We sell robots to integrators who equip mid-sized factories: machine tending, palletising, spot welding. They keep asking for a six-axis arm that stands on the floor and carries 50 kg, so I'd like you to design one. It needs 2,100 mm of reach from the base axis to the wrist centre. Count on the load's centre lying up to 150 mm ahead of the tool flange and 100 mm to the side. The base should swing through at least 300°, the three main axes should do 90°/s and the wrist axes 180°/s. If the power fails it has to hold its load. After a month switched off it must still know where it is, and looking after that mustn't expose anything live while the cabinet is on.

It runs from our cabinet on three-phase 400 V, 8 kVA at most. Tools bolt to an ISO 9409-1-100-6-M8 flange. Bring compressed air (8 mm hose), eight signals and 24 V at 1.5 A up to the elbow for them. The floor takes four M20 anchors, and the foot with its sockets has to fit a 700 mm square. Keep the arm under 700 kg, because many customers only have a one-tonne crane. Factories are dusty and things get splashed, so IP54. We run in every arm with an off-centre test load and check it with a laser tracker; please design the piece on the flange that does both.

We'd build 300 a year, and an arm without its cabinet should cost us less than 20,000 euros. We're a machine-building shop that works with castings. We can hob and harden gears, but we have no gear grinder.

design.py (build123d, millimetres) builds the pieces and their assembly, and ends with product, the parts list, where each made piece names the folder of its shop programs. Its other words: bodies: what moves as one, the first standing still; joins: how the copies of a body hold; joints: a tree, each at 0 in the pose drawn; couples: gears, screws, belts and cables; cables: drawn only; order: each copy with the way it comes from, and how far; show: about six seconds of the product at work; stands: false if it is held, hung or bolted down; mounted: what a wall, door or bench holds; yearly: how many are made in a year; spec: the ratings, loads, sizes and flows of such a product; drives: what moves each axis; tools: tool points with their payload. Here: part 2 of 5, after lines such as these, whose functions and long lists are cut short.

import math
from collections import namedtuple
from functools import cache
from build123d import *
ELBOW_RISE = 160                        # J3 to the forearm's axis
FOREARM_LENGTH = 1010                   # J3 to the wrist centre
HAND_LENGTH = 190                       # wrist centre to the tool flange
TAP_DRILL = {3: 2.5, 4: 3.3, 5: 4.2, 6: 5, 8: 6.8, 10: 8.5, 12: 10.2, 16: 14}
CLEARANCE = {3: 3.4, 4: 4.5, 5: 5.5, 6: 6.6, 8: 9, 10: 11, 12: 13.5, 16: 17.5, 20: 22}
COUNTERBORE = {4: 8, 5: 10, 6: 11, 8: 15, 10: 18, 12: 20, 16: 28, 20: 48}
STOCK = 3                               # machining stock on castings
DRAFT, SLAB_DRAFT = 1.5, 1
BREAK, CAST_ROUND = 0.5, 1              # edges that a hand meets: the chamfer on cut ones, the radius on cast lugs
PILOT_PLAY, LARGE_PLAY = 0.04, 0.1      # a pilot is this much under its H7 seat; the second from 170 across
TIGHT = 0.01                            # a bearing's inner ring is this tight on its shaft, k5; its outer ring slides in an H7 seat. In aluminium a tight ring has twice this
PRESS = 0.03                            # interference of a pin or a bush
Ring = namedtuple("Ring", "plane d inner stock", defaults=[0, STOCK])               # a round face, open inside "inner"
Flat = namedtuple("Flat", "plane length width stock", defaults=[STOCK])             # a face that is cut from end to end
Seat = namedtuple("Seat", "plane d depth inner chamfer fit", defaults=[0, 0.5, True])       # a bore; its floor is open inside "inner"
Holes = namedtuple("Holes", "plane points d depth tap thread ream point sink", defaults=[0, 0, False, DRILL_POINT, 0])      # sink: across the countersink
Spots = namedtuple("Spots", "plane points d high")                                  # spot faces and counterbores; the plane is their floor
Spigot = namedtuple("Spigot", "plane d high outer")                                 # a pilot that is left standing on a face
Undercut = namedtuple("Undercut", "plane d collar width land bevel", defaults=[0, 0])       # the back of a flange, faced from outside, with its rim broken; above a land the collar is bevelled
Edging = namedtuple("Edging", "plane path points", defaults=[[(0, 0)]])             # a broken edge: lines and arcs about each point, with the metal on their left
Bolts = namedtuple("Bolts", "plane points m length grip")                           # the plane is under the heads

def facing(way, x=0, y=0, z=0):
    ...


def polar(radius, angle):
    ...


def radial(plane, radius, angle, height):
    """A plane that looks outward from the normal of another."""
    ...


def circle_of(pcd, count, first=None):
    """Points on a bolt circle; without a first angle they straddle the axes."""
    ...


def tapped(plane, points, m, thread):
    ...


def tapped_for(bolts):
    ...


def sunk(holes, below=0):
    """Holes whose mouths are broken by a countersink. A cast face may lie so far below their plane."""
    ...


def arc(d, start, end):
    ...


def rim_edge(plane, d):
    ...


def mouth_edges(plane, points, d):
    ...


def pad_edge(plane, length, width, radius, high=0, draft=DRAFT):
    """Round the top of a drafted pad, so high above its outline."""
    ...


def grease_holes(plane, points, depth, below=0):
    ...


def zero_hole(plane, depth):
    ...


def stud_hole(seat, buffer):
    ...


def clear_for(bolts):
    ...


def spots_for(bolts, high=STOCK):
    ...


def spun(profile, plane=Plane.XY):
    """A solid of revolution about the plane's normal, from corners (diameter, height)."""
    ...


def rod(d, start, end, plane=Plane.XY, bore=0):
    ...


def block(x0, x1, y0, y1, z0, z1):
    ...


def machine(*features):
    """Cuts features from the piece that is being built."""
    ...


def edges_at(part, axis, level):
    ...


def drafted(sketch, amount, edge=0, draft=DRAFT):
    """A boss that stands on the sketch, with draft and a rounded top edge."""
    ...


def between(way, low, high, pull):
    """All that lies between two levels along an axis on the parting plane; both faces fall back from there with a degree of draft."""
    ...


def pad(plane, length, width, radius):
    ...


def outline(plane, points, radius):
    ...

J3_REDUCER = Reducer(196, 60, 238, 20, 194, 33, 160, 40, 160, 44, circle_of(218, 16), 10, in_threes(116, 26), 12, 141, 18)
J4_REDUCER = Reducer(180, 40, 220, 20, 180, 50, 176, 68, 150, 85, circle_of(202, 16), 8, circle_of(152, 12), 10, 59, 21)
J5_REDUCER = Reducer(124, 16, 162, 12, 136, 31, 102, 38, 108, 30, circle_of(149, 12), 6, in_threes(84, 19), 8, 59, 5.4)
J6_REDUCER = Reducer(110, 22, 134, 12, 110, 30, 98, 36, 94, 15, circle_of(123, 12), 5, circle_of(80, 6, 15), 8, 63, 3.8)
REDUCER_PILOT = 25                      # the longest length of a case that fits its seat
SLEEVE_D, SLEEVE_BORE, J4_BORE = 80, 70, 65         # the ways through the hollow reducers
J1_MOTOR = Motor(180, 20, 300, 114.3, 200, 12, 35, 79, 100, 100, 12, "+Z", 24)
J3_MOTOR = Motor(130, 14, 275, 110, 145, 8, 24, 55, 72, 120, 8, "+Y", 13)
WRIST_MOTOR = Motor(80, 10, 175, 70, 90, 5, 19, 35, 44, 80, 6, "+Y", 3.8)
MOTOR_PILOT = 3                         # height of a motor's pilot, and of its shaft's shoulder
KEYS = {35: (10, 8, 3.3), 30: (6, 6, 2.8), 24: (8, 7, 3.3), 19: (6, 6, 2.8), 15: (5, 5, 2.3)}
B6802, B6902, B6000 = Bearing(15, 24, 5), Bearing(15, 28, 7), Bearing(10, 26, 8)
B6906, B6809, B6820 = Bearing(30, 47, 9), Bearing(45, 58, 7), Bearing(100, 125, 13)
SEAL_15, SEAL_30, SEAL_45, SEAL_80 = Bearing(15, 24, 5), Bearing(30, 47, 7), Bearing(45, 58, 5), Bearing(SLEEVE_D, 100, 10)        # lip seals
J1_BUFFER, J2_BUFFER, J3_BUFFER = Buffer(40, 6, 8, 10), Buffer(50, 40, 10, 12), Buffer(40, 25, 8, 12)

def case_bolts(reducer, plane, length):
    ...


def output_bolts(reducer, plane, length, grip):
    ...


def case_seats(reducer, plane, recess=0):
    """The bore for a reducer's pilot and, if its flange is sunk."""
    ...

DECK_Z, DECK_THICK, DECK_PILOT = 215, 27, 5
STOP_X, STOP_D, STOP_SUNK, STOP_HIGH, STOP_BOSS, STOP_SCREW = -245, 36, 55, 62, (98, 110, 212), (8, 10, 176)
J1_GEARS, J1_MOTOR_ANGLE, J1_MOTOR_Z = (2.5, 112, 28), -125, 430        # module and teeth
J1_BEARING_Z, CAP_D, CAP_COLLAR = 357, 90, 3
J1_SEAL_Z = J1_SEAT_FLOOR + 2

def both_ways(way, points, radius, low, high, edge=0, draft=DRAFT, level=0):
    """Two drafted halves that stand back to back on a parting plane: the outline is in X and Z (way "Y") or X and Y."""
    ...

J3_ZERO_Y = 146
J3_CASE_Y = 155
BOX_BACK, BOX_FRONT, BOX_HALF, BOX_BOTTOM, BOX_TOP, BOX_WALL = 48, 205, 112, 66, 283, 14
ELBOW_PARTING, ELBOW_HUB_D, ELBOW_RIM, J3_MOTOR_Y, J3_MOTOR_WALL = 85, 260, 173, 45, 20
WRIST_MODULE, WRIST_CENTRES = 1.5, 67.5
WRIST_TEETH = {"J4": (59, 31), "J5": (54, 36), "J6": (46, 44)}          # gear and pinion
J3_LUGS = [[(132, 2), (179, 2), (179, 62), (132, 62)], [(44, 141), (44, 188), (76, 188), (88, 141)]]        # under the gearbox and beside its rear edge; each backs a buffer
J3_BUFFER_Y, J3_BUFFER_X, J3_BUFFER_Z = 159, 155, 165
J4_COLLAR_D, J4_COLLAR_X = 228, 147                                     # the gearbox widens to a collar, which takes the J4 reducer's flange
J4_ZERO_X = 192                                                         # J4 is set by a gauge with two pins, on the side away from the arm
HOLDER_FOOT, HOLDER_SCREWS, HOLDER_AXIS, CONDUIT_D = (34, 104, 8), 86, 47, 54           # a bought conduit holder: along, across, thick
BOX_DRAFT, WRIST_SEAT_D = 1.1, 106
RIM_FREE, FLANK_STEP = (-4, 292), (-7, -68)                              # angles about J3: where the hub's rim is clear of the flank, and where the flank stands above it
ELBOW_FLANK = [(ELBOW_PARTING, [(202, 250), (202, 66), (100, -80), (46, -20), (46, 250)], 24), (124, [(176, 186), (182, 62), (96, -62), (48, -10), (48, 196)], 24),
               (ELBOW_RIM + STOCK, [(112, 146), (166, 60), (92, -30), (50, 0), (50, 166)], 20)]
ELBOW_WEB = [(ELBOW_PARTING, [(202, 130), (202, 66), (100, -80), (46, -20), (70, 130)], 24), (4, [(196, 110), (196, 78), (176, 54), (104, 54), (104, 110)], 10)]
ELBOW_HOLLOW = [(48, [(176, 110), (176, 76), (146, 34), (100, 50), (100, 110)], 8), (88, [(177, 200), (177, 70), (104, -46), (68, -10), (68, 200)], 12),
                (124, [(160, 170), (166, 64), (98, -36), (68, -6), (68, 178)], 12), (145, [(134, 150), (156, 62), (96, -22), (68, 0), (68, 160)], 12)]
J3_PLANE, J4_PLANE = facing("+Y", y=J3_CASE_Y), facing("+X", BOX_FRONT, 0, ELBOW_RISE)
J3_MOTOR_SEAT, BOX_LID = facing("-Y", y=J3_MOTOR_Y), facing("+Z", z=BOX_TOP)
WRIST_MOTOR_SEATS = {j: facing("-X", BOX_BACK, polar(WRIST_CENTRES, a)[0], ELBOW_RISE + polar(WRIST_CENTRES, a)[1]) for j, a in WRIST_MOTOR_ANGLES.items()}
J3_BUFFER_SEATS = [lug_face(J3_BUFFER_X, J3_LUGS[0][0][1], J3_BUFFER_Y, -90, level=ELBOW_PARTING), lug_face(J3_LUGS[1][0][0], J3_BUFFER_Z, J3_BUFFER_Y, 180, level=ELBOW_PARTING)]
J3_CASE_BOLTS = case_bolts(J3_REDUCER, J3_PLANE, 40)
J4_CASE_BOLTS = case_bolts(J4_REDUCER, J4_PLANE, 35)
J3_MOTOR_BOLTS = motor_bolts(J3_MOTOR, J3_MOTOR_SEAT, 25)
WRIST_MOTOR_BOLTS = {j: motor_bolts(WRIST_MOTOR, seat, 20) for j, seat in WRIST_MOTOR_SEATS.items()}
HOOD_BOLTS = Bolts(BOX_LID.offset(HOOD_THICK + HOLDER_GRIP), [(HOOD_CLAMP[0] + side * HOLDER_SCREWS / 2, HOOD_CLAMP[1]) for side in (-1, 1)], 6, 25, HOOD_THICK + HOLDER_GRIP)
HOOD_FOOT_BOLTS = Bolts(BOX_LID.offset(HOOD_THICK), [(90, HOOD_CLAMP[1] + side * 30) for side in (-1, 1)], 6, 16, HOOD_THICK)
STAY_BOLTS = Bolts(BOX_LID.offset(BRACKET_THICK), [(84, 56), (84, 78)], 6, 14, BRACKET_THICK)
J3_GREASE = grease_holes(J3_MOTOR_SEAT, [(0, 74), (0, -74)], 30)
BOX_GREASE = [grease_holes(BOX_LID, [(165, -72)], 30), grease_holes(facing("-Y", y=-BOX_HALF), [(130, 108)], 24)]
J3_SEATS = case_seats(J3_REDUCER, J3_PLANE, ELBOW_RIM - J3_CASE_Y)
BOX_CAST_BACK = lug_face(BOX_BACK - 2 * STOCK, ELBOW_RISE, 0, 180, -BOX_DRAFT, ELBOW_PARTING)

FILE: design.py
# The collar is round on the side away from the arm; from there it runs to the parting plane with draft.
COLLAR_HALF = [(J4_COLLAR_D / 2, J4_COLLAR_D / 4), (ELBOW_PARTING, J4_COLLAR_D / 2 + ELBOW_PARTING * math.tan(math.radians(DRAFT))), polar(J4_COLLAR_D / 2, 90 + DRAFT)]
COLLAR_CORNERS = [(y, -z) for y, z in COLLAR_HALF[::-1]] + COLLAR_HALF
COLLAR_SIDE, COLLAR_BELOW = (155, 205), (225, 270 - DRAFT)               # angles about J4, where it stands out of the gearbox

ELBOW_CUTS = {
    "J3 rim": Ring(facing("+Y", y=ELBOW_RIM), ELBOW_HUB_D + 4, J3_REDUCER.flange_d - STOCK),
    "J3 flange recess": J3_SEATS[0],
    "J3 case pilot": J3_SEATS[1],
    "J3 case screws": tapped_for(J3_CASE_BOLTS),
    "J3 motor face": Ring(J3_MOTOR_SEAT, 170, J3_MOTOR.pilot - 8),
    "J3 motor pilot": Seat(facing("+Y", y=J3_MOTOR_Y + J3_MOTOR_WALL), J3_MOTOR.pilot, J3_MOTOR_WALL + STOCK + 1, J3_MOTOR.pilot - 8, 0),
    "J4 face": Flat(J4_PLANE.shift_origin((BOX_FRONT, 0, 168)), 290, 256, 7),
    "J4 case pilot": case_seats(J4_REDUCER, J4_PLANE),
    "J4 case screws": tapped_for(J4_CASE_BOLTS),
    **{f"{j} motor face": Ring(seat, WRIST_SEAT_D, 0, 7) for j, seat in WRIST_MOTOR_SEATS.items()},
    **{f"{j} motor pilot": Seat(seat, WRIST_MOTOR.pilot, BOX_WALL + 4) for j, seat in WRIST_MOTOR_SEATS.items()},
    **{f"{j} motor screws": tapped_for(bolts) for j, bolts in WRIST_MOTOR_BOLTS.items()},
    "top": Flat(facing("+Z", 127, 0, BOX_TOP), 190, 240, 7),
    "hood screws": tapped_for(HOOD_BOLTS),
    "hood foot screws": tapped_for(HOOD_FOOT_BOLTS),
    "stay screws": tapped_for(STAY_BOLTS),
    "grease inlet": BOX_GREASE[0],
    "edge of the J3 rim": Edging(facing("+Y", y=ELBOW_RIM), arc(ELBOW_HUB_D - 4, *RIM_FREE)),
    "edge of the flank": Edging(facing("+Y", y=ELBOW_RIM + STOCK), arc(ELBOW_HUB_D + 4, *FLANK_STEP)),
    "side edge of the J4 face": Edging(J4_PLANE, arc(J4_COLLAR_D, *COLLAR_SIDE)),
    "lower edge of the J4 face": Edging(J4_PLANE, Wire([*arc(J4_COLLAR_D, *COLLAR_BELOW).edges(), *Wire.make_polygon(COLLAR_CORNERS[:4], close=False).edges()])),
    "edges of the wrist motor faces": mouth_edges(BOX_CAST_BACK, [tuple(BOX_CAST_BACK.to_local_coords(seat.origin))[:2] for seat in WRIST_MOTOR_SEATS.values()], WRIST_SEAT_D),
}
ELBOW_HOLES = [tapped_for(J3_MOTOR_BOLTS), J3_GREASE, BOX_GREASE[1], *(stud_hole(seat, J3_BUFFER) for seat in J3_BUFFER_SEATS), zero_hole(facing("-Z", 0, J3_ZERO_Y, 1.4 - ELBOW_HUB_D / 2), 9.6),
               zero_hole(facing("-Y", J4_ZERO_X, -J4_COLLAR_D / 2, ELBOW_RISE), 8)]


def j4_collar():
    with BuildPart(mode=Mode.PRIVATE) as collar:
        with BuildSketch(J4_PLANE):
            with BuildLine():
                ThreePointArc(COLLAR_CORNERS[-1], (-J4_COLLAR_D / 2, 0), COLLAR_CORNERS[0])
                Polyline(*COLLAR_CORNERS)
            make_face()
        extrude(amount=J4_COLLAR_D / 2, both=True)
        add(Pos(0, ELBOW_PARTING, 0) * between("X", J4_COLLAR_X, BOX_FRONT + 2 * STOCK - 0.5, "Y"), mode=Mode.INTERSECT)
    return collar.part


@cache
def elbow_outside():
    hub, level = facing("+Y"), ELBOW_PARTING
    back, front, top = BOX_BACK - 2 * STOCK, BOX_FRONT + 2 * STOCK, BOX_TOP + 2 * STOCK
    with BuildPart() as elbow:
        loft([outline(Plane.XZ.offset(-y), corner_points, radius) for y, corner_points, radius in ELBOW_WEB])
        loft([outline(Plane.XZ.offset(-y), corner_points, radius) for y, corner_points, radius in ELBOW_FLANK])
        add(spun([(0, 0), (182, 0), (176, J3_MOTOR_Y), (0, J3_MOTOR_Y)], hub), mode=Mode.SUBTRACT)
        add(both_ways("Y", [(back, BOX_BOTTOM), (front, BOX_BOTTOM), (front, top), (back, top)], 26, -BOX_HALF, BOX_HALF, 20, BOX_DRAFT, level))
        add(j4_collar())
        add(spun([(0, J3_MOTOR_Y - STOCK), (164, J3_MOTOR_Y - STOCK), (184, 58), (ELBOW_HUB_D - 14, level - 8), (ELBOW_HUB_D, level), (ELBOW_HUB_D - 4, ELBOW_RIM + STOCK), (0, ELBOW_RIM + STOCK)], hub))
        for lug in J3_LUGS:
            add(both_ways("Y", lug, 5, level, J3_BUFFER_Y + 22, 1, level=level))
    return elbow.part


@cache
def elbow_rooms():
    """The wrist's gearbox, and the room for the J3 reducer."""
    with BuildPart() as gearbox:
        extrude(pad(facing("+X", BOX_BACK + BOX_WALL + 3, 0, 172), 2 * (BOX_HALF - BOX_WALL), 182, 34), BOX_FRONT - REDUCER_PILOT - BOX_BACK - BOX_WALL - 3)
        fillet(gearbox.faces().sort_by(Axis.X)[-1].edges(), 6)
        add(rod(J4_REDUCER.back_d - 2 * STOCK, -J4_REDUCER.back - STOCK, 8, J4_PLANE))
        with BuildPart():
            loft([outline(Plane.XZ.offset(-y), corner_points, radius) for y, corner_points, radius in ELBOW_HOLLOW], ruled=True)
            add(rod(ELBOW_HUB_D - 8, 0, ELBOW_RIM, facing("+Y")), mode=Mode.SUBTRACT)
    cored, wide, wall = J3_REDUCER.back_d - 2 * STOCK, J3_REDUCER.flange_d - STOCK, J3_MOTOR_Y + J3_MOTOR_WALL - J3_CASE_Y
    return gearbox.part, spun([(0, wall - 26), (J3_MOTOR.pilot - 8, wall - 26), (J3_MOTOR.pilot - 8, wall), (140, wall), (cored, -J3_REDUCER.back - 4), (cored, STOCK), (wide, STOCK), (wide, 24), (0, 24)], J3_PLANE)


def make_elbow_housing():
    with BuildPart() as elbow:
        add(elbow_outside())
        add(elbow_rooms(), mode=Mode.SUBTRACT)
        machine(*ELBOW_CUTS.values(), *ELBOW_HOLES)
    return elbow.part


# ================================================================ forearm, in FOREARM
ROOT_D, ROOT_THICK, TUBE_ROOT_D, TUBE_TIP_D, TUBE_WALL = 188, 20, 106, 100, 8
ROOT_FILLET, ROOT_COLLAR_D, ROOT_BEVEL = 16, 134, (3.2, 1)              # the tube runs into its flange in a cast fillet; the screws' seat is faced only outside this collar
WRIST_JOINT, WRIST_FLANGE_D, TIP_THICK, WRIST_PILOT_D = -165, 136, 17, 100
WRIST_PCD, WRIST_DOWEL = 119, (6, 16)
FOREARM_PADS, FOREARM_PAD_Z = (350, 640), 60
FOREARM_PAD, FOREARM_PAD_ROOT, FOREARM_PAD_DRAFT, FOREARM_PAD_FILLET = (26, 46, 10), 36, 4, 4
ROOT_X, TIP_X = BOX_FRONT + J4_REDUCER.out, FOREARM_LENGTH + WRIST_JOINT

FOREARM_J4_PLANE = facing("+X", BOX_FRONT)
J4_OUTPUT_BOLTS = output_bolts(J4_REDUCER, FOREARM_J4_PLANE, 35, ROOT_THICK)
WRIST_BOLTS = Bolts(facing("-X", TIP_X - TIP_THICK), circle_of(WRIST_PCD, 8), 8, 35, TIP_THICK)

FOREARM_CUTS = {
    "root": Ring(facing("-X", ROOT_X - 4), ROOT_D + 10, TUBE_ROOT_D - 2 * TUBE_WALL, 2 * STOCK),
    "J4 carrier pilot": Seat(facing("-X", ROOT_X - 4), J4_REDUCER.out_d, 4, TUBE_ROOT_D - 2 * TUBE_WALL),
    "J4 output screw holes": Holes(facing("-X", ROOT_X), J4_REDUCER.out_holes, CLEARANCE[J4_REDUCER.out_m], ROOT_THICK + 4),
    "back of the root flange": Undercut(facing("-X", ROOT_X + ROOT_THICK), ROOT_D, ROOT_COLLAR_D, 10, *ROOT_BEVEL),
    "tip": Ring(facing("+X", TIP_X + 3), WRIST_FLANGE_D + 10, TUBE_TIP_D - 2 * TUBE_WALL, 2 * STOCK),
    "wrist pilot": Spigot(facing("+X", TIP_X), WRIST_PILOT_D - PILOT_PLAY, 3, WRIST_FLANGE_D + 10),
    "room for the cartridge screws": Seat(facing("+X", TIP_X + 3), WRIST_PILOT_D - 5, 6, TUBE_TIP_D - 2 * TUBE_WALL, 0, False),
    "wrist screw holes": Holes(facing("+X", TIP_X), WRIST_BOLTS.points, CLEARANCE[8], TIP_THICK + 1),
    "wrist dowel": Holes(facing("+X", TIP_X), [(WRIST_PCD / 2, 0)], WRIST_DOWEL[0], 10, ream=True),
    "back of the tip flange": Undercut(facing("+X", TIP_X - TIP_THICK), WRIST_FLANGE_D, TUBE_TIP_D + 4, 10),
    **{f"user pad {k + 1}": Flat(Plane((x, 0, FOREARM_PAD_Z), (0, 1, 0), (0, 0, 1)), 60, 50) for k, x in enumerate(FOREARM_PADS)},
    **{f"user pad {k + 1} screws": sunk(tapped(facing("+Z", x, 0, FOREARM_PAD_Z), [(0, -12), (0, 12)], 5, 8)) for k, x in enumerate(FOREARM_PADS)},
    **{f"edge of user pad {k + 1}": pad_edge(facing("+Z", x, 0, FOREARM_PAD_Z), *FOREARM_PAD, FOREARM_PAD_Z - FOREARM_PAD_ROOT, FOREARM_PAD_DRAFT) for k, x in enumerate(FOREARM_PADS)},
    "edge of the root": rim_edge(facing("-X", ROOT_X - 4), ROOT_D),
    "edge of the tip": rim_edge(facing("+X", TIP_X), WRIST_FLANGE_D),
}
FOREARM_ZERO = zero_hole(facing("-Y", ROOT_X + ROOT_THICK / 2, -ROOT_D / 2), 8)


@cache
def forearm_outside():
    root, tip = ROOT_X + ROOT_THICK + 2, TIP_X - TIP_THICK - 2
    with BuildPart() as forearm:
        add(spun([(0, ROOT_X - 10), (ROOT_D, ROOT_X - 10), (ROOT_D, root), (TUBE_ROOT_D + 6, root + 2), (TUBE_ROOT_D, root + 36), (TUBE_TIP_D, tip - 14), (TUBE_TIP_D + 3, tip - 5),
                  (TUBE_TIP_D + 8, tip - 1.5), (WRIST_FLANGE_D, tip), (WRIST_FLANGE_D, TIP_X + 8), (0, TIP_X + 8)], facing("+X")) & between("X", ROOT_X - 8, TIP_X + 7, "Z"))
        fillet(edges_at(forearm, 0, root + 2), ROOT_FILLET)
        for x in FOREARM_PADS:
            add(drafted(pad(Plane((x, 0, FOREARM_PAD_ROOT)), *FOREARM_PAD), FOREARM_PAD_Z + 2 - FOREARM_PAD_ROOT, draft=FOREARM_PAD_DRAFT))
            fillet(forearm.edges(Select.NEW), FOREARM_PAD_FILLET)
    return forearm.part


def forearm_room():
    root, tip = TUBE_ROOT_D - 2 * TUBE_WALL, TUBE_TIP_D - 2 * TUBE_WALL
    return spun([(0, ROOT_X - 60), (root, ROOT_X - 60), (root, ROOT_X + 50), (tip, TIP_X - 30), (tip, TIP_X + 60), (0, TIP_X + 60)], facing("+X"))


def make_forearm():
    with BuildPart() as forearm:
        add(forearm_outside())
        add(forearm_room(), mode=Mode.SUBTRACT)
        machine(*FOREARM_CUTS.values(), FOREARM_ZERO)
    return forearm.part


# ================================================================ wrist body and tilting housing, in WRIST
BARREL_D, BARREL_HALF, WRIST_NECK_D, WRIST_ROOM_D = 110, 50, 84, 68
CARTRIDGE_SEAT_D, CARTRIDGE_SEAT, CARTRIDGE_SUNK, CARTRIDGE_FLANGE = 74, 34, 10, 6
FORK_HALF, RING_D, RING_FACE, CHEEK_D, CHEEK_FACE = 52, 190, 84, 100, -70
CROSS_MODULE, CROSS_TEETH = 2, 22                                       # the three spur gears beside the wrist
CROSS_X = 2 * CROSS_MODULE * CROSS_TEETH
CROSS_D, CROSS_FLANGE_D, CROSS_FLANGE = 45, 70, 6
TOOL_FLANGE_THICK, NOSE_D = 14, 138
COVER_HIGH, COVER_WALL, COVER_LIP = 29, 12, 1.5                         # gear cover
J5_COVER_D, J5_COVER_RIM, J5_COVER_HIGH = 136, 6, 24
IDLER_PIN_D = 10
BRIDGE_R = 29                                                           # 4 clear of the barrel, as both are cast
FORK_PLAY = 0.1                                                         # round the J5 reducer's case, so that the trunnion centres the fork before the case is screwed tight
J5_ZERO_X, J5_ZERO_Y, J6_ZERO = -88, 48, 240                            # J6 is set by a gauge with two pins, at this angle
J6_PLUG_X, J6_PLUG_Z = 106, 67

J5_PLANE = facing("-Y", y=RING_FACE)
J6_PLANE = facing("+X", HAND_LENGTH - TOOL_FLANGE_THICK - J6_REDUCER.out)
WRIST_BACK, CHEEK = facing("-X", WRIST_JOINT), facing("-Y", y=CHEEK_FACE)
J5_CARRIER_Y = RING_FACE - J5_REDUCER.out
J5_OUTPUT_BOLTS = Bolts(facing("+Y", y=J5_CARRIER_Y + 43), J5_REDUCER.out_holes, 8, 55, 43)
J5_CASE_BOLTS = Bolts(facing("+Y", y=RING_FACE + J5_COVER_RIM), J5_REDUCER.case_holes, 6, 25, J5_COVER_RIM + J5_REDUCER.flange)
J6_CASE_BOLTS = case_bolts(J6_REDUCER, J6_PLANE, 20)
CARTRIDGE_BOLTS = Bolts(WRIST_BACK.offset(CARTRIDGE_FLANGE - CARTRIDGE_SUNK), circle_of(86, 4), 4, 14, CARTRIDGE_FLANGE)
CROSS_HOLES = circle_of(58, 4)
CROSS_BOLTS = Bolts(CHEEK.offset(CROSS_FLANGE), [(x + u, v) for x in (0, CROSS_X) for u, v in CROSS_HOLES], 5, 14, CROSS_FLANGE)
COVER_HOLES = [(x + u, v) for x, angles in ((0, (100, 180, 260)), (CROSS_X, (80, 0, -80))) for u, v in (polar((CHEEK_D - COVER_WALL) / 2, a) for a in angles)]
COVER_BOLTS = Bolts(CHEEK.offset(COVER_HIGH - 5.5), COVER_HOLES, 4, 30, COVER_HIGH - 5.5)
WRIST_GREASE = [grease_holes(facing(side).offset(BARREL_D / 2), [(0, 0)], 24) for side in ("+Z", "-Z")]
HAND_GREASE = [grease_holes(facing(side, J6_PLUG_X).offset(J6_PLUG_Z), [(0, 0)], 47) for side in ("+Z", "-Z")]
HAND_HOLES = [*HAND_GREASE, zero_hole(facing("+Y", J5_ZERO_X, RING_FACE), RING_FACE - FORK_HALF + 2), zero_hole(radial(J6_PLANE, NOSE_D / 2, J6_ZERO, -9), 8)]

WRIST_BODY_CUTS = {
    "back": Ring(WRIST_BACK, WRIST_FLANGE_D + 10, WRIST_ROOM_D, 2 * STOCK),
    "forearm pilot": Seat(WRIST_BACK, WRIST_PILOT_D, CARTRIDGE_SUNK, WRIST_ROOM_D),
    "input cartridge": Seat(WRIST_BACK.offset(-CARTRIDGE_SUNK), CARTRIDGE_SEAT_D, CARTRIDGE_SEAT + 2, WRIST_ROOM_D),
    "forearm screws": tapped_for(WRIST_BOLTS._replace(plane=WRIST_BACK.offset(TIP_THICK))),
    "cartridge screws": tapped_for(CARTRIDGE_BOLTS),
    "forearm dowel": Holes(WRIST_BACK, [(WRIST_PCD / 2, 0)], WRIST_DOWEL[0], 10, ream=True),
    "reducer side": Ring(facing("+Y", y=BARREL_HALF), BARREL_D + 8, WRIST_ROOM_D, 5),
    "J5 carrier pilot": Seat(facing("+Y", y=BARREL_HALF), J5_REDUCER.out_d, BARREL_HALF - J5_CARRIER_Y, WRIST_ROOM_D),
    "J5 output screws": tapped_for(J5_OUTPUT_BOLTS),
    "bearing side": Ring(facing("-Y", y=-BARREL_HALF), BARREL_D + 8, 52, 5),
    "J5 zero hole": zero_hole(facing("+Y", J5_ZERO_X, J5_ZERO_Y), 8),
    "trunnion bearing and seal": Seat(facing("-Y", y=-BARREL_HALF), B6809.d - 2 * TIGHT, SEAL_45.width + B6809.width, 52),
    "edge of the back": rim_edge(WRIST_BACK, WRIST_FLANGE_D),
    "edge of the reducer side": rim_edge(facing("+Y", y=BARREL_HALF), BARREL_D),
    "edge of the bearing side": rim_edge(facing("-Y", y=-BARREL_HALF), BARREL_D),
}

HAND_CUTS = {
    "ring": Ring(facing("+Y", y=RING_FACE), RING_D + 8, J5_REDUCER.nose_d - 2 * STOCK, 2 * STOCK),
    "J5 flange recess": Seat(facing("+Y", y=RING_FACE), J5_REDUCER.flange_d + 2, J5_REDUCER.flange, J5_REDUCER.nose_d - 2 * STOCK, 0.5, False),
    "J5 case pilot": Seat(facing("+Y", y=RING_FACE - J5_REDUCER.flange), J5_REDUCER.nose_d + FORK_PLAY, RING_FACE - J5_REDUCER.flange - FORK_HALF + 1, J5_REDUCER.nose_d - 2 * STOCK),
    "J5 case screws": tapped_for(J5_CASE_BOLTS),
    "cheek": Flat(CHEEK.shift_origin((CROSS_X / 2, CHEEK_FACE, 0)), CROSS_X + CHEEK_D + 10, CHEEK_D + 10, 2 * STOCK),
    "trunnion": Seat(CHEEK, CROSS_D, -CHEEK_FACE - FORK_HALF + 2),
    "second cartridge": Seat(CHEEK.shift_origin((CROSS_X, CHEEK_FACE, 0)), CROSS_D, -CHEEK_FACE - 3),
    "idler pin": Holes(CHEEK, [(CROSS_X / 2, 0)], IDLER_PIN_D, -CHEEK_FACE - FORK_HALF + 2, ream=True),
    "cartridge screws": tapped_for(CROSS_BOLTS),
    "cover screws": tapped_for(COVER_BOLTS),
    "nose": Flat(J6_PLANE, NOSE_D + 30, NOSE_D + 10, 2 * STOCK),
    "J6 case pilot": Seat(J6_PLANE, J6_REDUCER.back_d, J6_REDUCER.back + 1),
    "bevel room": Seat(J6_PLANE.offset(-J6_REDUCER.back - 1), 46, J6_PLANE.origin.X - J6_REDUCER.back - 1 - CROSS_X, 0, 0, False),
    "J6 case screws": tapped_for(J6_CASE_BOLTS),
}


@cache
def wrist_body_outside():
    with BuildPart() as body:
        add(spun([(0, WRIST_JOINT - 5), (WRIST_FLANGE_D, WRIST_JOINT - 5), (WRIST_FLANGE_D, -142), (WRIST_NECK_D + 12, -116), (WRIST_NECK_D, -96), (WRIST_NECK_D, -20), (0, -20)], facing("+X")))
        fillet(edges_at(body, 0, -142) + edges_at(body, 0, -116) + edges_at(body, 0, -96), 10)
        add(between("X", WRIST_JOINT - 4, 0, "Z"), mode=Mode.INTERSECT)
        add(rod(BARREL_D, -BARREL_D, BARREL_D, facing("+Y")) & between("Y", -BARREL_HALF - 4, BARREL_HALF + 4, "Z"))
        add(both_ways("Z", [(J5_ZERO_X + u, J5_ZERO_Y + v) for u, v in ((-10, -14), (10, -14), (10, 0), (-10, 0))], 3, -10, 10, 2))
    return body.part


@cache
def wrist_body_room():
    with BuildPart() as room:
        add(rod(WRIST_ROOM_D, WRIST_JOINT - 45, -14, facing("+X")))
        add(spun([(0, -90), (52, -90), (52, -34), (WRIST_ROOM_D + 1, -32), (WRIST_ROOM_D + 1, 90), (0, 90)], facing("+Y")))
    return room.part


def make_wrist_body():
    with BuildPart() as body:
        add(wrist_body_outside())
        add(wrist_body_room(), mode=Mode.SUBTRACT)
        machine(*WRIST_BODY_CUTS.values(), *WRIST_GREASE)
    return body.part


@cache
def hand_outside():
    nose = J6_PLANE.origin.X
    with BuildSketch(Plane.XZ) as bridge:           # its rear is a wedge, which lets J5 tilt 120 degrees
        x, z = polar(BRIDGE_R, 128)
        with BuildLine():
            Polyline((CROSS_X + x, -z), (nose - 34, -54), (nose - 4, -54), (nose - 4, 54), (nose - 34, 54), (CROSS_X + x, z))
            ThreePointArc((CROSS_X + x, z), (CROSS_X - BRIDGE_R, 0), (CROSS_X + x, -z))
        make_face()
        fillet([v for v in bridge.vertices() if v.X > CROSS_X], 10)
    with BuildSketch(Plane.XZ) as cheek:
        with Locations((CROSS_X / 2, 0)):
            SlotCenterToCenter(CROSS_X, CHEEK_D)
    web = outline(Plane.XZ, [(40, -80), (nose - 12, -36), (nose - 12, 36), (40, 80)], 0)
    with BuildPart() as hand:
        for sketch, low, high in ((bridge.sketch, -FORK_HALF - 7, FORK_HALF + 7), (cheek.sketch, CHEEK_FACE - 4, -FORK_HALF), (web, FORK_HALF, FORK_HALF + 16)):
            add(Solid.extrude(Pos(0, -RING_FACE, 0) * sketch.face(), (0, 2 * RING_FACE, 0)) & between("Y", low, high, "Z"))
        ring = spun([(0, FORK_HALF - 2), (RING_D - 12, FORK_HALF - 2), (RING_D, FORK_HALF + 4), (RING_D, RING_FACE - 5), (RING_D - 20, RING_FACE + 5), (0, RING_FACE + 5)], facing("+Y"))
        add(ring & between("Y", FORK_HALF, RING_FACE + 4, "Z"))
        add(spun([(0, nose - 46), (NOSE_D - 36, nose - 44), (NOSE_D, nose - 26), (NOSE_D, nose + 5), (0, nose + 5)], facing("+X")) & between("X", 0, nose + 4, "Z"))
        for port in HAND_GREASE:
            add(spun([(0, -29), (22, -29), (18, 0), (0, 0)], port.plane))
    return hand.part


def hand_room():
    return rod(J5_REDUCER.nose_d - 2 * STOCK, FORK_HALF - 0.5, RING_FACE + 45, facing("+Y"))

def make_tilting_housing():
    with BuildPart() as hand:
        add(hand_outside())
        add(hand_room(), mode=Mode.SUBTRACT)
        machine(*HAND_CUTS.values(), *HAND_HOLES)
    return hand.part


# ================================================================ gears, shafts and turned pieces; but for J5 cover, flange, lever and nest
# A turned piece lies about its z axis. Outside and inside are corners (diameter, z), rising in z; a groove is (diameter, z, width).
# A relief is (diameter, start, end): between its journals a shaft is thinner, so that a bearing passes.
BACKLASH = 0.05                         # of each gear. The flanks are ground to this outside, after hardening, and stand here as hobbed
Turned = namedtuple("Turned", "outside inside grooves reliefs", defaults=[(), (), ()])
Teeth = namedtuple("Teeth", "module count start end backlash crown", defaults=[BACKLASH, 0])        # crown: how far each flank falls back at its ends
Keyseat = namedtuple("Keyseat", "shaft_d start length")
CIRCLIPS = {30: (28.6, 1.5, 37), 15: (14.3, 1, 19.5), 10: (9.6, 1, 14)}         # DIN 471 by shaft: groove, thick, outside
BORE_CIRCLIP = (27.2, 1.2, 21.6)                                                # DIN 472 for a bore of 26: groove, thick, inside
LAND, RELIEF, RAMP = 0.1, 0.4, 2.5      # a seal's land and a relief are this much under the journals; a relief's ramp is 1 on the diameter in this length
LARGE_KEY, SMALL_KEY = 12, 12           # length
KEY_PLAY = 0.3                          # over a key's back
# A shim pack is made up at assembly from ground rings, 0.5 to 1.5 thick in steps of 0.02. Behind each mitre gear it sets the measured mounting distance,
# for 0.06 to 0.14 of backlash in the pair. Under each circlip it takes up the gap to the bearing.
SHIM, SHIM_PLAY, SHIM_DS = 1, 0.1, {30: 35, 15: 18}         # thick, play in the bore, outside by shaft
# A spacer stands between the inner rings of each pair of bearings. It is ground to suit its pair, for 0.02 to 0.05 of end play.
SPACER_TUBES, SPACER_SEAT = {30: (33.7, 1.6), 15: (17.2, 1)}, 3         # outside and wall by shaft; the journals reach this far under it
Mitre = namedtuple("Mitre", "module count width bore hub_d back collar_d collar")       # z runs from the apex to the back of the hub; the teeth push it against a collar of its shaft
LARGE_MITRE, SMALL_MITRE = Mitre(2.5, 24, 10, 30, 46, 53, 35, 3), Mitre(2, 18, 7, 15, 24, 30, 17.5, 2)
LARGE_SEAT_Z, SMALL_SEAT_Z = LARGE_MITRE.back + SHIM, SMALL_MITRE.back + SHIM
SET_SCREW_Z = 41
# Each drive tube has a hardened spline sleeve at either end. Both ends of the tube are ground in one setting, and each sleeve's socket on a splined arbor after hardening;
# they are pressed together with retaining compound, so no heat follows. The least interference alone holds 50 N m, against a peak of 11.
# A sleeve rides on the short, crowned spline of its shaft, as a gear coupling that is free to tilt 0.3 degrees. A cone in its mouth finds the shaft's nose.
# Its grease lies between an O-ring on the shaft and the tube's end, which is narrower than the spline.
Coupling = namedtuple("Coupling", "count shaft_d neck_d ring_bore sleeve_d mouth_d socket_d tube_d tube_bore")
J5_COUPLING, J6_COUPLING = Coupling(57, 30, 27, 27.5, 41, 38, 31.5, 32, 27), Coupling(27, 15, 12, 12.5, 24, 21, 17.5, 18, 12)
SPLINE_MODULE, SPLINE_PLAY, SPLINE_CROWN, SPLINE_LEAD = 0.5, 0.06, 0.02, 1
SPLINE_NECK, SPLINE_LENGTH, SPLINE_NOSE = 8, 8, 3                                       # along a shaft, from its shoulder
SPLINE_CONE, SPLINE_OVER, SPLINE_SOCKET, SPLINE_SLEEVE = 4.5, 10, 31, 61                # along a sleeve: its cone, the shaft's shoulder, the tube's end, its own
SPLINE_FLOAT, TUBE_SEAT = 1, SPLINE_SLEEVE - SPLINE_SOCKET + 3                          # the gap at each shoulder; the ground length of a tube's end
RING_CORD, RING_GROOVE, RING_BACK = 1.5, (1.1, 2), 2.5                                  # that O-ring: its groove, deep and wide, and how far it lies behind the shoulder


def stepped(start, *steps, chamfer=0.5):
    """Corners of a stepped outside, from pairs (diameter, z where it ends), with both ends chamfered. A negative chamfer suits a bore."""
    points, z = [], start
    for d, end in steps:
        points += [(d, z), (d, end)]
        z = end
    (first, _), (last, _), c = points[0], points[-1], abs(chamfer)
    return [(first - 2 * chamfer, start), (first, start + c), *points[1:-1], (last, z - c), (last - 2 * chamfer, z)]


def tip_d(teeth):
    return teeth.module * (teeth.count + 2)


def clip_groove(shaft_d, z):
    return CIRCLIPS[shaft_d][0], z, CIRCLIPS[shaft_d][1] + 0.1


def ring_groove(coupling, shoulder):
    return coupling.shaft_d - LAND - 2 * RING_GROOVE[0], shoulder - RING_BACK - RING_GROOVE[1] / 2, RING_GROOVE[1]


def spline(coupling, shoulder):
    return Teeth(SPLINE_MODULE, coupling.count, shoulder + SPLINE_NECK, shoulder + SPLINE_NECK + SPLINE_LENGTH, SPLINE_PLAY, SPLINE_CROWN)


def relief(bearing, places):
    return bearing.bore - RELIEF, places[0] + bearing.width + SPACER_SEAT, places[1] - SPACER_SEAT


def splined_shaft(coupling, start, steps, bearing, places, shoulder, inside=()):
    """After its first steps a shaft has two journals, the seal's land, the neck in which the hob runs out, the spline with its lead-in, and a nose."""
    teeth, clip_z = spline(coupling, shoulder), places[1] + bearing.width + SHIM
    outside = stepped(start, *steps, (bearing.bore + TIGHT, clip_z + 0.5), (bearing.bore - LAND, shoulder), (coupling.neck_d, teeth.start), (tip_d(teeth), teeth.end), (coupling.neck_d, teeth.end + SPLINE_NOSE))
    outside[outside.index((tip_d(teeth), teeth.end))] = tip_d(teeth), teeth.end - SPLINE_LEAD
    return Turned(outside, inside, [clip_groove(bearing.bore, clip_z), ring_groove(coupling, shoulder)], [relief(bearing, places)])


def spline_sleeve(coupling):
    plain, minor, step = coupling.shaft_d + LAND, SPLINE_MODULE * (coupling.count - 1.6), SPLINE_OVER + SPLINE_FLOAT
    inside = stepped(0, (minor, SPLINE_SOCKET), (coupling.socket_d, SPLINE_SLEEVE), chamfer=-0.5)
    return Turned(stepped(0, (coupling.sleeve_d, SPLINE_SLEEVE)), [(coupling.mouth_d, 0), (plain, SPLINE_CONE), (plain, step), (minor, step + SPLINE_LEAD), *inside[2:]])


def mitre_toe(gear):
    """Where the flat face inside a mitre gear's teeth lies."""
    return gear.module * (gear.count / 2 + 1.5 * math.sqrt(0.5)) * (1 - gear.width * math.sqrt(2) / (gear.module * gear.count))


J1_HUB_Z, J1_HUB_D, J4_HUB_X, J4_HUB_D, J4_HUB_PILOT = 326, 150, 140, 124, 72           # input flanges of the hollow reducers
J1_TEETH = Teeth(J1_GEARS[0], J1_GEARS[1], J1_HUB_Z - 3, J1_HUB_Z + 17)
J1_GEAR = Turned(stepped(J1_TEETH.start, (tip_d(J1_TEETH), J1_TEETH.end), (108, J1_BEARING_Z), (B6820.bore + TIGHT, J1_BEARING_Z + B6820.width)),
                 stepped(J1_TEETH.start, (J1_HUB_D, J1_HUB_Z), (SLEEVE_D + 6, J1_BEARING_Z + B6820.width), chamfer=-0.5))
J1_GEAR_BOLTS = Bolts(facing("+Z", z=J1_TEETH.end), circle_of(128, 8), 8, 30, J1_TEETH.end - J1_HUB_Z)
SLEEVE_Z, SLEEVE_FLANGE, SLEEVE_TOP = DECK_Z - DECK_PILOT, 6, 400
SLEEVE_SEAL_Z = SLEEVE_Z + 9            # an O-ring keeps the J1 grease out of the base
SLEEVE_NOSE_D, SLEEVE_NOSE = 75.5, 6    # a lead-in to DIN 3760 opens the seal's lip as the sleeve goes in
SLEEVE = Turned([*stepped(SLEEVE_Z - SLEEVE_FLANGE, (116, SLEEVE_Z), (SLEEVE_D - PILOT_PLAY, SLEEVE_TOP), chamfer=1)[:-2], (SLEEVE_D - PILOT_PLAY, SLEEVE_TOP - SLEEVE_NOSE), (SLEEVE_NOSE_D, SLEEVE_TOP)],
                stepped(SLEEVE_Z - SLEEVE_FLANGE, (SLEEVE_BORE, SLEEVE_TOP), chamfer=-2), [(SLEEVE_D - 4, SLEEVE_SEAL_Z - 1.7, 3.4)])
SLEEVE_BOLTS = Bolts(facing("-Z", z=SLEEVE_Z - SLEEVE_FLANGE), circle_of(100, 4), 5, 14, SLEEVE_FLANGE)
# The cap turns with the turret. It keeps water out of the sleeve, and its grommet clamps the cables clear of the sleeve's rim.
CAP_Z, CAP_TOP, GROMMET_SEAT, GROMMET_HIGH = J1_SEAL_Z + SEAL_80.width, J1_MOTOR_Z + 2, CONDUIT_D + 1.5, 24
SLEEVE_CAP = Turned(stepped(CAP_Z, (SEAL_80.d - 1, CAP_Z + CAP_COLLAR), (CAP_D + PRESS, CAP_TOP)), stepped(CAP_Z, (SLEEVE_D + 4, CAP_TOP - GROMMET_HIGH), (GROMMET_SEAT, CAP_TOP), chamfer=-1))

STOP_POST = Turned(stepped(-STOP_SUNK, (STOP_D - PILOT_PLAY, STOP_HIGH), chamfer=1))

# The wrist's gearbox, along the forearm: three gears on three shafts, one inside another.
GEAR_TEETH = {j: Teeth(WRIST_MODULE, WRIST_TEETH[j][0], *span) for j, span in (("J4", (100, 112)), ("J5", (84, 94)), ("J6", (70, 80)))}
J5_BEARINGS_X, J5_SEAL_X, J5_SHOULDER_X = (GEAR_TEETH["J4"].start, 121), 135, 155
J5_SHAFT_END, END_BEARING, END_LAND = spline(J5_COUPLING, J5_SHOULDER_X).end + SPLINE_NOSE, 14, 13         # from a J5 shaft's end: in to the J6 bearing, out to the J6 shoulder
J6_BEARINGS_X, J6_SHOULDER_X = (GEAR_TEETH["J5"].start, J5_SHAFT_END - END_BEARING), J5_SHAFT_END + END_LAND
J5_CLIP_X, J6_CLIP_X = J5_BEARINGS_X[1] + B6906.width + SHIM, J6_BEARINGS_X[1] + B6802.width + SHIM
J4_GEAR = Turned(stepped(GEAR_TEETH["J4"].start, (tip_d(GEAR_TEETH["J4"]), GEAR_TEETH["J4"].end), (70, J4_HUB_X - 8), (J4_HUB_D, J4_HUB_X), (J4_HUB_PILOT - PILOT_PLAY, J4_HUB_X + 3)),
                 stepped(J5_BEARINGS_X[0], (B6906.d, J5_BEARINGS_X[0] + B6906.width), (43, J5_BEARINGS_X[1]), (B6906.d, J4_HUB_X + 3), chamfer=-0.5))
J4_GEAR_BOLTS = Bolts(facing("-Z", z=J4_HUB_X - 8), circle_of(112, 6), 5, 16, 8)
J5_GEAR = splined_shaft(J5_COUPLING, GEAR_TEETH["J5"].start, [(tip_d(GEAR_TEETH["J5"]), GEAR_TEETH["J5"].end), (35, J5_BEARINGS_X[0])], B6906, J5_BEARINGS_X, J5_SHOULDER_X,
                        stepped(J6_BEARINGS_X[0], (B6802.d, J6_BEARINGS_X[0] + B6802.width), (20, J6_BEARINGS_X[1]), (B6802.d, J5_SHAFT_END), chamfer=-0.3))
J6_GEAR = splined_shaft(J6_COUPLING, GEAR_TEETH["J6"].start, [(tip_d(GEAR_TEETH["J6"]), GEAR_TEETH["J6"].end), (17.5, J6_BEARINGS_X[0])], B6802, J6_BEARINGS_X, J6_SHOULDER_X)

# Pinions, along their motor's shaft.
PINION_TEETH = {"J1": Teeth(J1_GEARS[0], J1_GEARS[2], J1_MOTOR_Z - J1_TEETH.end - 2, J1_MOTOR_Z - J1_TEETH.start + 2),
                **{j: Teeth(WRIST_MODULE, WRIST_TEETH[j][1], t.start - 1 - BOX_BACK, t.end + 1 - BOX_BACK) for j, t in GEAR_TEETH.items()}}
PINION_HUB_D, J1_WASHER_Z = 32, PINION_TEETH["J1"].end - 18
PINION_ENDS = {j: max(t.end, WRIST_MOTOR.shaft + 2) for j, t in PINION_TEETH.items()}
PINIONS = {j: Turned(stepped(MOTOR_PILOT, (PINION_HUB_D, t.start), (tip_d(t), t.end), *[(PINION_HUB_D, PINION_ENDS[j])] * (PINION_ENDS[j] > t.end)),
                     stepped(MOTOR_PILOT, (WRIST_MOTOR.shaft_d, PINION_ENDS[j]), chamfer=-0.5)) for j, t in PINION_TEETH.items() if j != "J1"}
PINIONS["J1"] = Turned(stepped(MOTOR_PILOT, (56, PINION_TEETH["J1"].start), (tip_d(PINION_TEETH["J1"]), PINION_ENDS["J1"])),
                       stepped(MOTOR_PILOT, (J1_MOTOR.shaft_d, J1_WASHER_Z), (47, PINION_ENDS["J1"]), chamfer=-0.5))
LARGE_WASHER, SMALL_WASHER = (46, CLEARANCE[12], 6), (27, CLEARANCE[6], 3)      # outside, hole, thick

# The wrist's input shafts, from the wrist centre back along the forearm. Each has a collar, with its mitre gear on one side and its first bearing on the other.
INPUT_BEARINGS_Z, INPUT_SEAL_Z, J5_SHOULDER_Z, SHAFT_TIP = (LARGE_SEAT_Z + LARGE_MITRE.collar, 84), 98, 118, 15.5
J5_INPUT_TIP, J5_INPUT_END = SMALL_SEAT_Z + SMALL_MITRE.collar, spline(J5_COUPLING, J5_SHOULDER_Z).end + SPLINE_NOSE
INNER_BEARINGS_Z, J6_SHOULDER_Z = (J5_INPUT_TIP, J5_INPUT_END - END_BEARING), J5_INPUT_END + END_LAND
INPUT_CLIP_Z, INNER_CLIP_Z, CARTRIDGE_Z = INPUT_BEARINGS_Z[1] + B6906.width + SHIM, INNER_BEARINGS_Z[1] + B6802.width + SHIM, -WRIST_JOINT - CARTRIDGE_SUNK
J5_INPUT = splined_shaft(J5_COUPLING, J5_INPUT_TIP, [(LARGE_MITRE.bore - TIGHT, LARGE_SEAT_Z), (LARGE_MITRE.collar_d, INPUT_BEARINGS_Z[0])], B6906, INPUT_BEARINGS_Z, J5_SHOULDER_Z,
                         stepped(J5_INPUT_TIP, (B6802.d, J5_INPUT_TIP + B6802.width), (20, INNER_BEARINGS_Z[1]), (B6802.d, J5_INPUT_END), chamfer=-0.3))
J6_INPUT = splined_shaft(J6_COUPLING, SHAFT_TIP, [(SMALL_MITRE.bore - TIGHT, SMALL_SEAT_Z), (SMALL_MITRE.collar_d, INNER_BEARINGS_Z[0])], B6802, INNER_BEARINGS_Z, J6_SHOULDER_Z)
LARGE_KEYSEAT, SMALL_KEYSEAT = (Keyseat(gear.bore, gear.back - 1 - length, length) for gear, length in ((LARGE_MITRE, LARGE_KEY), (SMALL_MITRE, SMALL_KEY)))
# An end screw and a washer draw each small mitre gear against its shims.
MITRE_WASHER = (19, CLEARANCE[5], 4)
MITRE_BOLTS = Bolts(facing("-Z", z=mitre_toe(SMALL_MITRE) - MITRE_WASHER[2]), [(0, 0)], 5, 16, MITRE_WASHER[2])
MITRE_TAP = tapped(facing("-Z", z=SHAFT_TIP), [(0, 0)], MITRE_BOLTS.m, 13)
CARTRIDGE_SEAL_Z = CARTRIDGE_Z - 12
INPUT_CARTRIDGE = Turned(stepped(INPUT_BEARINGS_Z[0], (60, CARTRIDGE_Z - CARTRIDGE_SEAT), (CARTRIDGE_SEAT_D - PILOT_PLAY, CARTRIDGE_Z), (96, CARTRIDGE_Z + CARTRIDGE_FLANGE)),
                         stepped(INPUT_BEARINGS_Z[0], (B6906.d, INPUT_BEARINGS_Z[0] + B6906.width), (43, INPUT_BEARINGS_Z[1]), (B6906.d, INPUT_SEAL_Z + SEAL_30.width + 1), (50, CARTRIDGE_Z + CARTRIDGE_FLANGE), chamfer=-0.5),
                         [(CARTRIDGE_SEAT_D - 4, CARTRIDGE_SEAL_Z - 1.7, 3.4)])
CARTRIDGE_HOLES = clear_for(CARTRIDGE_BOLTS._replace(plane=facing("+Z", z=CARTRIDGE_Z + CARTRIDGE_FLANGE)))

# The drive tubes are drawn to EN 10305-1, and straight within 0.3. Each lies between two shoulders, along the forearm and back from the wrist centre.
SHOULDERS = {J5_COUPLING: (J5_SHOULDER_X, J5_SHOULDER_Z), J6_COUPLING: (J6_SHOULDER_X, J6_SHOULDER_Z)}
TUBE_ENDS = {c: (rear - SPLINE_OVER + SPLINE_SOCKET, FOREARM_LENGTH - front + SPLINE_OVER - SPLINE_SOCKET) for c, (rear, front) in SHOULDERS.items()}

# The train beside the wrist, from the wrist's middle plane outward.
CROSS_END = CROSS_FLANGE - CHEEK_FACE
CROSS_BEARINGS_Z = (SMALL_SEAT_Z, CROSS_END - B6902.width)
CROSS_GEAR_TEETH, IDLER_TEETH = Teeth(CROSS_MODULE, CROSS_TEETH, CROSS_END + 2, CROSS_END + 13), Teeth(CROSS_MODULE, CROSS_TEETH, CROSS_END + 1.5, CROSS_END + 14.5)
CROSS_CARTRIDGE = Turned(stepped(SMALL_SEAT_Z, (CROSS_D - 0.02, -CHEEK_FACE), (CROSS_FLANGE_D, CROSS_END)),           # the trunnion bearing floats on it
                         stepped(SMALL_SEAT_Z, (B6902.d, SMALL_SEAT_Z + B6902.width), (25, CROSS_BEARINGS_Z[1]), (B6902.d, CROSS_END), chamfer=-0.3))
CROSS_CARTRIDGE_HOLES = Holes(facing("+Z", z=CROSS_END), CROSS_HOLES, CLEARANCE[5], CROSS_FLANGE + 1)
CROSS_GEAR = Turned(stepped(SHAFT_TIP, (SMALL_MITRE.bore - TIGHT, SMALL_SEAT_Z - SHIM / 2), (B6902.bore + TIGHT, CROSS_END), (19, CROSS_GEAR_TEETH.start), (tip_d(CROSS_GEAR_TEETH), CROSS_GEAR_TEETH.end)),
                    reliefs=[relief(B6902, CROSS_BEARINGS_Z)])
SPACERS = {"J5 gear": (B6906, J5_BEARINGS_X), "J6 gear": (B6802, J6_BEARINGS_X), "J5 input": (B6906, INPUT_BEARINGS_Z), "J6 input": (B6802, INNER_BEARINGS_Z), "Cross": (B6902, CROSS_BEARINGS_Z)}
IDLER_BEARING_Z = CROSS_END + 3
IDLER_CLIP_Z = IDLER_BEARING_Z + B6000.width
IDLER_GROOVE = (BORE_CIRCLIP[0], IDLER_CLIP_Z, BORE_CIRCLIP[1] + 0.1)
# The idler's bearing turns with its outer ring, so that is the tight one. Each of its rings lies between a shoulder and a circlip.
IDLER = Turned(stepped(IDLER_TEETH.start, (tip_d(IDLER_TEETH), IDLER_TEETH.end)),
               stepped(IDLER_TEETH.start, (23, IDLER_BEARING_Z), (B6000.d - TIGHT, IDLER_CLIP_Z), (IDLER_GROOVE[0], IDLER_CLIP_Z + IDLER_GROOVE[2]), (B6000.d - TIGHT, IDLER_TEETH.end), chamfer=-0.3))
IDLER_PIN = Turned(stepped(FORK_HALF + 1, (IDLER_PIN_D + PRESS, -CHEEK_FACE), (14, IDLER_BEARING_Z), (B6000.bore - TIGHT, IDLER_CLIP_Z + 5)), grooves=[clip_groove(10, IDLER_CLIP_Z)])

J5_COVER = Turned([(J5_REDUCER.flange_d - 1, RING_FACE), (J5_REDUCER.flange_d, RING_FACE + 0.5), (J5_REDUCER.flange_d, RING_FACE + J5_COVER_RIM - BREAK), (J5_REDUCER.flange_d - 2 * BREAK, RING_FACE + J5_COVER_RIM),
                   (J5_COVER_D, RING_FACE + J5_COVER_RIM), (J5_COVER_D, RING_FACE + J5_COVER_HIGH - 3), (J5_COVER_D - 6, RING_FACE + J5_COVER_HIGH)],
                  [(J5_REDUCER.back_d + 2, RING_FACE), (J5_REDUCER.back_d, RING_FACE + 2), (J5_REDUCER.back_d, RING_FACE + J5_COVER_HIGH - 4), (0, RING_FACE + J5_COVER_HIGH - 4)])
J5_COVER_HOLES = Holes(facing("-Z", z=RING_FACE), J5_REDUCER.case_holes, CLEARANCE[6], J5_COVER_RIM + 1)

# Tool flange to ISO 9409-1-100-6-M8
ISO_D, ISO_PCD, ISO_RECESS, ISO_DOWEL, FLANGE_SPIGOT = 125, 100, (63, 6), 8, (50, 3)
ISO_FACE, FLANGE_BACK = facing("+Z", z=HAND_LENGTH), HAND_LENGTH - TOOL_FLANGE_THICK
FLANGE_PILOT = (FLANGE_SPIGOT[0] - PILOT_PLAY, FLANGE_BACK)
TOOL_FLANGE = Turned([*stepped(FLANGE_BACK - FLANGE_SPIGOT[1], FLANGE_PILOT)[:2], FLANGE_PILOT, *stepped(FLANGE_BACK, (ISO_D, HAND_LENGTH), chamfer=BREAK)],
                     [(0, HAND_LENGTH - ISO_RECESS[1]), (ISO_RECESS[0], HAND_LENGTH - ISO_RECESS[1]), (ISO_RECESS[0], HAND_LENGTH - 0.5), (ISO_RECESS[0] + 1, HAND_LENGTH)])
FLANGE_COUNTERBORE = (14, 8.5)
FLANGE_BOLTS = Bolts(ISO_FACE.offset(-FLANGE_COUNTERBORE[1]), J6_REDUCER.out_holes, 8, 16, TOOL_FLANGE_THICK - FLANGE_COUNTERBORE[1])
FLANGE_CUTS = {
    "carrier screw counterbores": Spots(FLANGE_BOLTS.plane, FLANGE_BOLTS.points, *FLANGE_COUNTERBORE),
    "edges of the counterbores": mouth_edges(ISO_FACE, FLANGE_BOLTS.points, FLANGE_COUNTERBORE[0]),
    "carrier screw holes": clear_for(FLANGE_BOLTS),
    "tool screws": sunk(Holes(ISO_FACE, circle_of(ISO_PCD, 6), TAP_DRILL[8], TOOL_FLANGE_THICK + 4, 8, TOOL_FLANGE_THICK + 3)),
    "tool dowel": sunk(Holes(ISO_FACE, [(ISO_PCD / 2, 0)], ISO_DOWEL, 10, ream=True)),
}
FLANGE_ZERO = zero_hole(radial(ISO_FACE, ISO_D / 2, J6_ZERO, -TOOL_FLANGE_THICK / 2), 8)

# The black lever that carries the test weight off the flange's axis, and the nest for a tracker's reflector on the weight. Together they are the full payload of 50 kg.
LEVER_D, LEVER_REACH, LEVER_THICK, LEVER_CHAMFER = 135, 150, 40, 2
LEVER_FRONT, LEVER_BACK = facing("+Z", z=HAND_LENGTH + LEVER_THICK), facing("-Z", z=HAND_LENGTH)
LEVER_BOLTS = Bolts(LEVER_FRONT.offset(-12), circle_of(ISO_PCD, 6), 8, 40, LEVER_THICK - 12)
NEST_M, NEST_THREAD, NEST_HIGH = 10, 14, 72
WEIGHT_X, WEIGHT_D, WEIGHT_HIGH = 105, 150, 283
WEIGHT_SEAT, WEIGHT_SPIGOT = (56, 4), (55.5, 3)         # a round recess in the lever, and the spigot that hangs in it: across, deep
WEIGHT_FACE, WEIGHT_SCREWS = facing("+Z", WEIGHT_X, 0, LEVER_FRONT.origin.Z), circle_of(90, 3, 0)
WEIGHT_BOLTS = Bolts(LEVER_BACK.offset(-13), [(WEIGHT_X + u, v) for u, v in WEIGHT_SCREWS], 12, 50, LEVER_THICK - 13)
WEIGHT_NEST = tapped(facing("+Z", z=WEIGHT_HIGH), [(0, 0)], NEST_M, NEST_THREAD + 3)
WEIGHT_EYE = sunk(tapped(radial(facing("+Z"), WEIGHT_D / 2, 90, WEIGHT_HIGH / 2), [(0, 0)], 12, 20))        # for an eye bolt, over the weight's centre
WEIGHT_HOLES = [tapped_for(WEIGHT_BOLTS)._replace(plane=facing("-Z"), points=WEIGHT_SCREWS), WEIGHT_NEST, WEIGHT_EYE]
TEST_WEIGHT = Turned([*stepped(-WEIGHT_SPIGOT[1], (WEIGHT_SPIGOT[0], 0), chamfer=1)[:2], (WEIGHT_SPIGOT[0], 0), *stepped(0, (WEIGHT_D, WEIGHT_HIGH), chamfer=2)])
LEVER_CUTS = {
    "centring ring": Seat(LEVER_BACK, *ISO_RECESS),
    "dowel": sunk(Holes(LEVER_BACK, [(ISO_PCD / 2, 0)], ISO_DOWEL, 14, ream=True)),
    "counterbores": spots_for(LEVER_BOLTS, 12),
    "edges of the counterbores": mouth_edges(LEVER_FRONT, LEVER_BOLTS.points, COUNTERBORE[LEVER_BOLTS.m]),
    "screw holes": clear_for(LEVER_BOLTS),
    "weight recess": Seat(WEIGHT_FACE, *WEIGHT_SEAT, fit=False),
    "weight screw counterbores": spots_for(WEIGHT_BOLTS, 13),
    "edges of the weight screw counterbores": mouth_edges(LEVER_BACK, WEIGHT_BOLTS.points, COUNTERBORE[WEIGHT_BOLTS.m]),
    "weight screw holes": clear_for(WEIGHT_BOLTS),
}
CENTRING_RING = Turned(stepped(0, (ISO_RECESS[0] - PILOT_PLAY, 2 * ISO_RECESS[1] - 0.5)), stepped(0, (50, 2 * ISO_RECESS[1] - 0.5), chamfer=-0.5))
NEST = Turned(stepped(-NEST_THREAD, (NEST_M, 0), (14, NEST_HIGH - 12), (36, NEST_HIGH), chamfer=1), [(0, NEST_HIGH - 7), (22, NEST_HIGH - 7), (30, NEST_HIGH)], [(7.7, -3, 3)])


def lathe_body(piece):
    inside = list(piece.inside)
    low = [] if inside and inside[0][0] else [(0, piece.outside[0][1])]
    high = [] if inside and inside[-1][0] else [(0, piece.outside[-1][1])]
    with BuildPart(mode=Mode.PRIVATE) as body:
        add(spun([*piece.outside, *high, *inside[::-1], *low]))
        for d, z, width in piece.grooves:
            add(rod(d + 6, z, z + width, bore=d), mode=Mode.SUBTRACT)
        for d, start, end in piece.reliefs:
            add(spun([(d + 1, start - 1), (d, start - 1 + RAMP), (d, end + 1 - RAMP), (d + 1, end + 1)]), mode=Mode.SUBTRACT)
    return body.part


def half_gap(module, count, radius, backlash=BACKLASH):
    """Half the angle of a tooth gap at a radius, for a pressure angle of 20 degrees."""
    involute = lambda angle: math.tan(angle) - angle
    base = module * count / 2 * math.cos(math.radians(20))
    return math.degrees((math.pi * module / 2 + backlash) / (module * count) - involute(math.radians(20)) + involute(math.acos(min(1, base / radius))))


def tooth_gap(teeth, level, backlash):
    """The section of a gap about +X."""
    m, z = teeth.module, teeth.count
    root, tip = m * (z / 2 - 1.25), m * (z / 2 + 1.1)
    low = max(root, m * z / 2 * math.cos(math.radians(20)))
    radii = [low + (tip - low) * f for f in (0, 0.12, 0.35, 0.65, 1)]
    flanks = [[polar(r, side * half_gap(m, z, r, backlash)) for r in radii] for side in (-1, 1)]
    feet = [polar(root, side * half_gap(m, z, root, backlash)) for side in (-1, 1)]
    with BuildSketch(Plane.XY.offset(level), mode=Mode.PRIVATE) as section:
        with BuildLine():
            for flank in flanks:
                Spline(*flank)
            Line(flanks[0][-1], flanks[1][-1])
            Polyline(flanks[0][0], *feet * (low > root), flanks[1][0])
        make_face()
    return section.sketch


def cut_teeth(teeth):
    """Cuts the gaps of a spur gear or a crowned spline; a tooth stands on +X."""
    z, at_ends = teeth.count, teeth.backlash + 2 * teeth.crown
    with BuildPart(mode=Mode.PRIVATE) as gap:
        if teeth.crown:
            loft([tooth_gap(teeth, teeth.start, at_ends), tooth_gap(teeth, (teeth.start + teeth.end) / 2, teeth.backlash), tooth_gap(teeth, teeth.end, at_ends)])
        else:
            extrude(tooth_gap(teeth, teeth.start, teeth.backlash), teeth.end - teeth.start, dir=(0, 0, 1))
    with PolarLocations(0, z, 180 / z):
        add(gap.part, mode=Mode.SUBTRACT)


def key_shape(seat, proud=0):
    """A round-ended key in its seat on the +X side of a shaft."""
    wide, high, in_hub = KEYS[seat.shaft_d]
    with BuildPart(mode=Mode.PRIVATE) as key:
        with BuildSketch(Plane.YZ.offset(seat.shaft_d / 2 + in_hub - KEY_PLAY - high)):
            with Locations((0, seat.start + seat.length / 2)):
                SlotOverall(seat.length, wide, rotation=90)
        extrude(amount=high + proud)
    return key.part


def keyway(shaft_d, start, end):
    wide, _, in_hub = KEYS[shaft_d]
    return block(0, shaft_d / 2 + in_hub, -wide / 2, wide / 2, start, end)


def shaft_piece(body, *gears, keys=(), holes=()):
    with BuildPart() as piece:
        add(lathe_body(body))
        for seat in keys:
            add(key_shape(seat, 1), mode=Mode.SUBTRACT)
        machine(*holes)
        for teeth in gears:
            cut_teeth(teeth)
    return piece.part


def make_j1_centre_gear():
    return shaft_piece(J1_GEAR, J1_TEETH, holes=[clear_for(J1_GEAR_BOLTS)])


def make_cable_sleeve():
    return shaft_piece(SLEEVE, holes=[clear_for(SLEEVE_BOLTS)])


def make_sleeve_cap():
    return shaft_piece(SLEEVE_CAP)


def make_stop_post():
    return shaft_piece(STOP_POST)


def make_pinion(joint):
    body = PINIONS[joint]
    with BuildPart() as pinion:
        add(lathe_body(body))
        cut_teeth(PINION_TEETH[joint])
        add(keyway(body.inside[1][0], MOTOR_PILOT, PINION_ENDS[joint]), mode=Mode.SUBTRACT)
    return pinion.part


def make_j1_pinion():
    return make_pinion("J1")


def make_j4_pinion():
    return make_pinion("J4")


def make_j5_pinion():
    return make_pinion("J5")


def make_j6_pinion():
    return make_pinion("J6")


def make_j4_centre_gear():
    return shaft_piece(J4_GEAR, GEAR_TEETH["J4"], holes=[clear_for(J4_GEAR_BOLTS)])


def make_j5_gear_shaft():
    return shaft_piece(J5_GEAR, GEAR_TEETH["J5"], spline(J5_COUPLING, J5_SHOULDER_X))
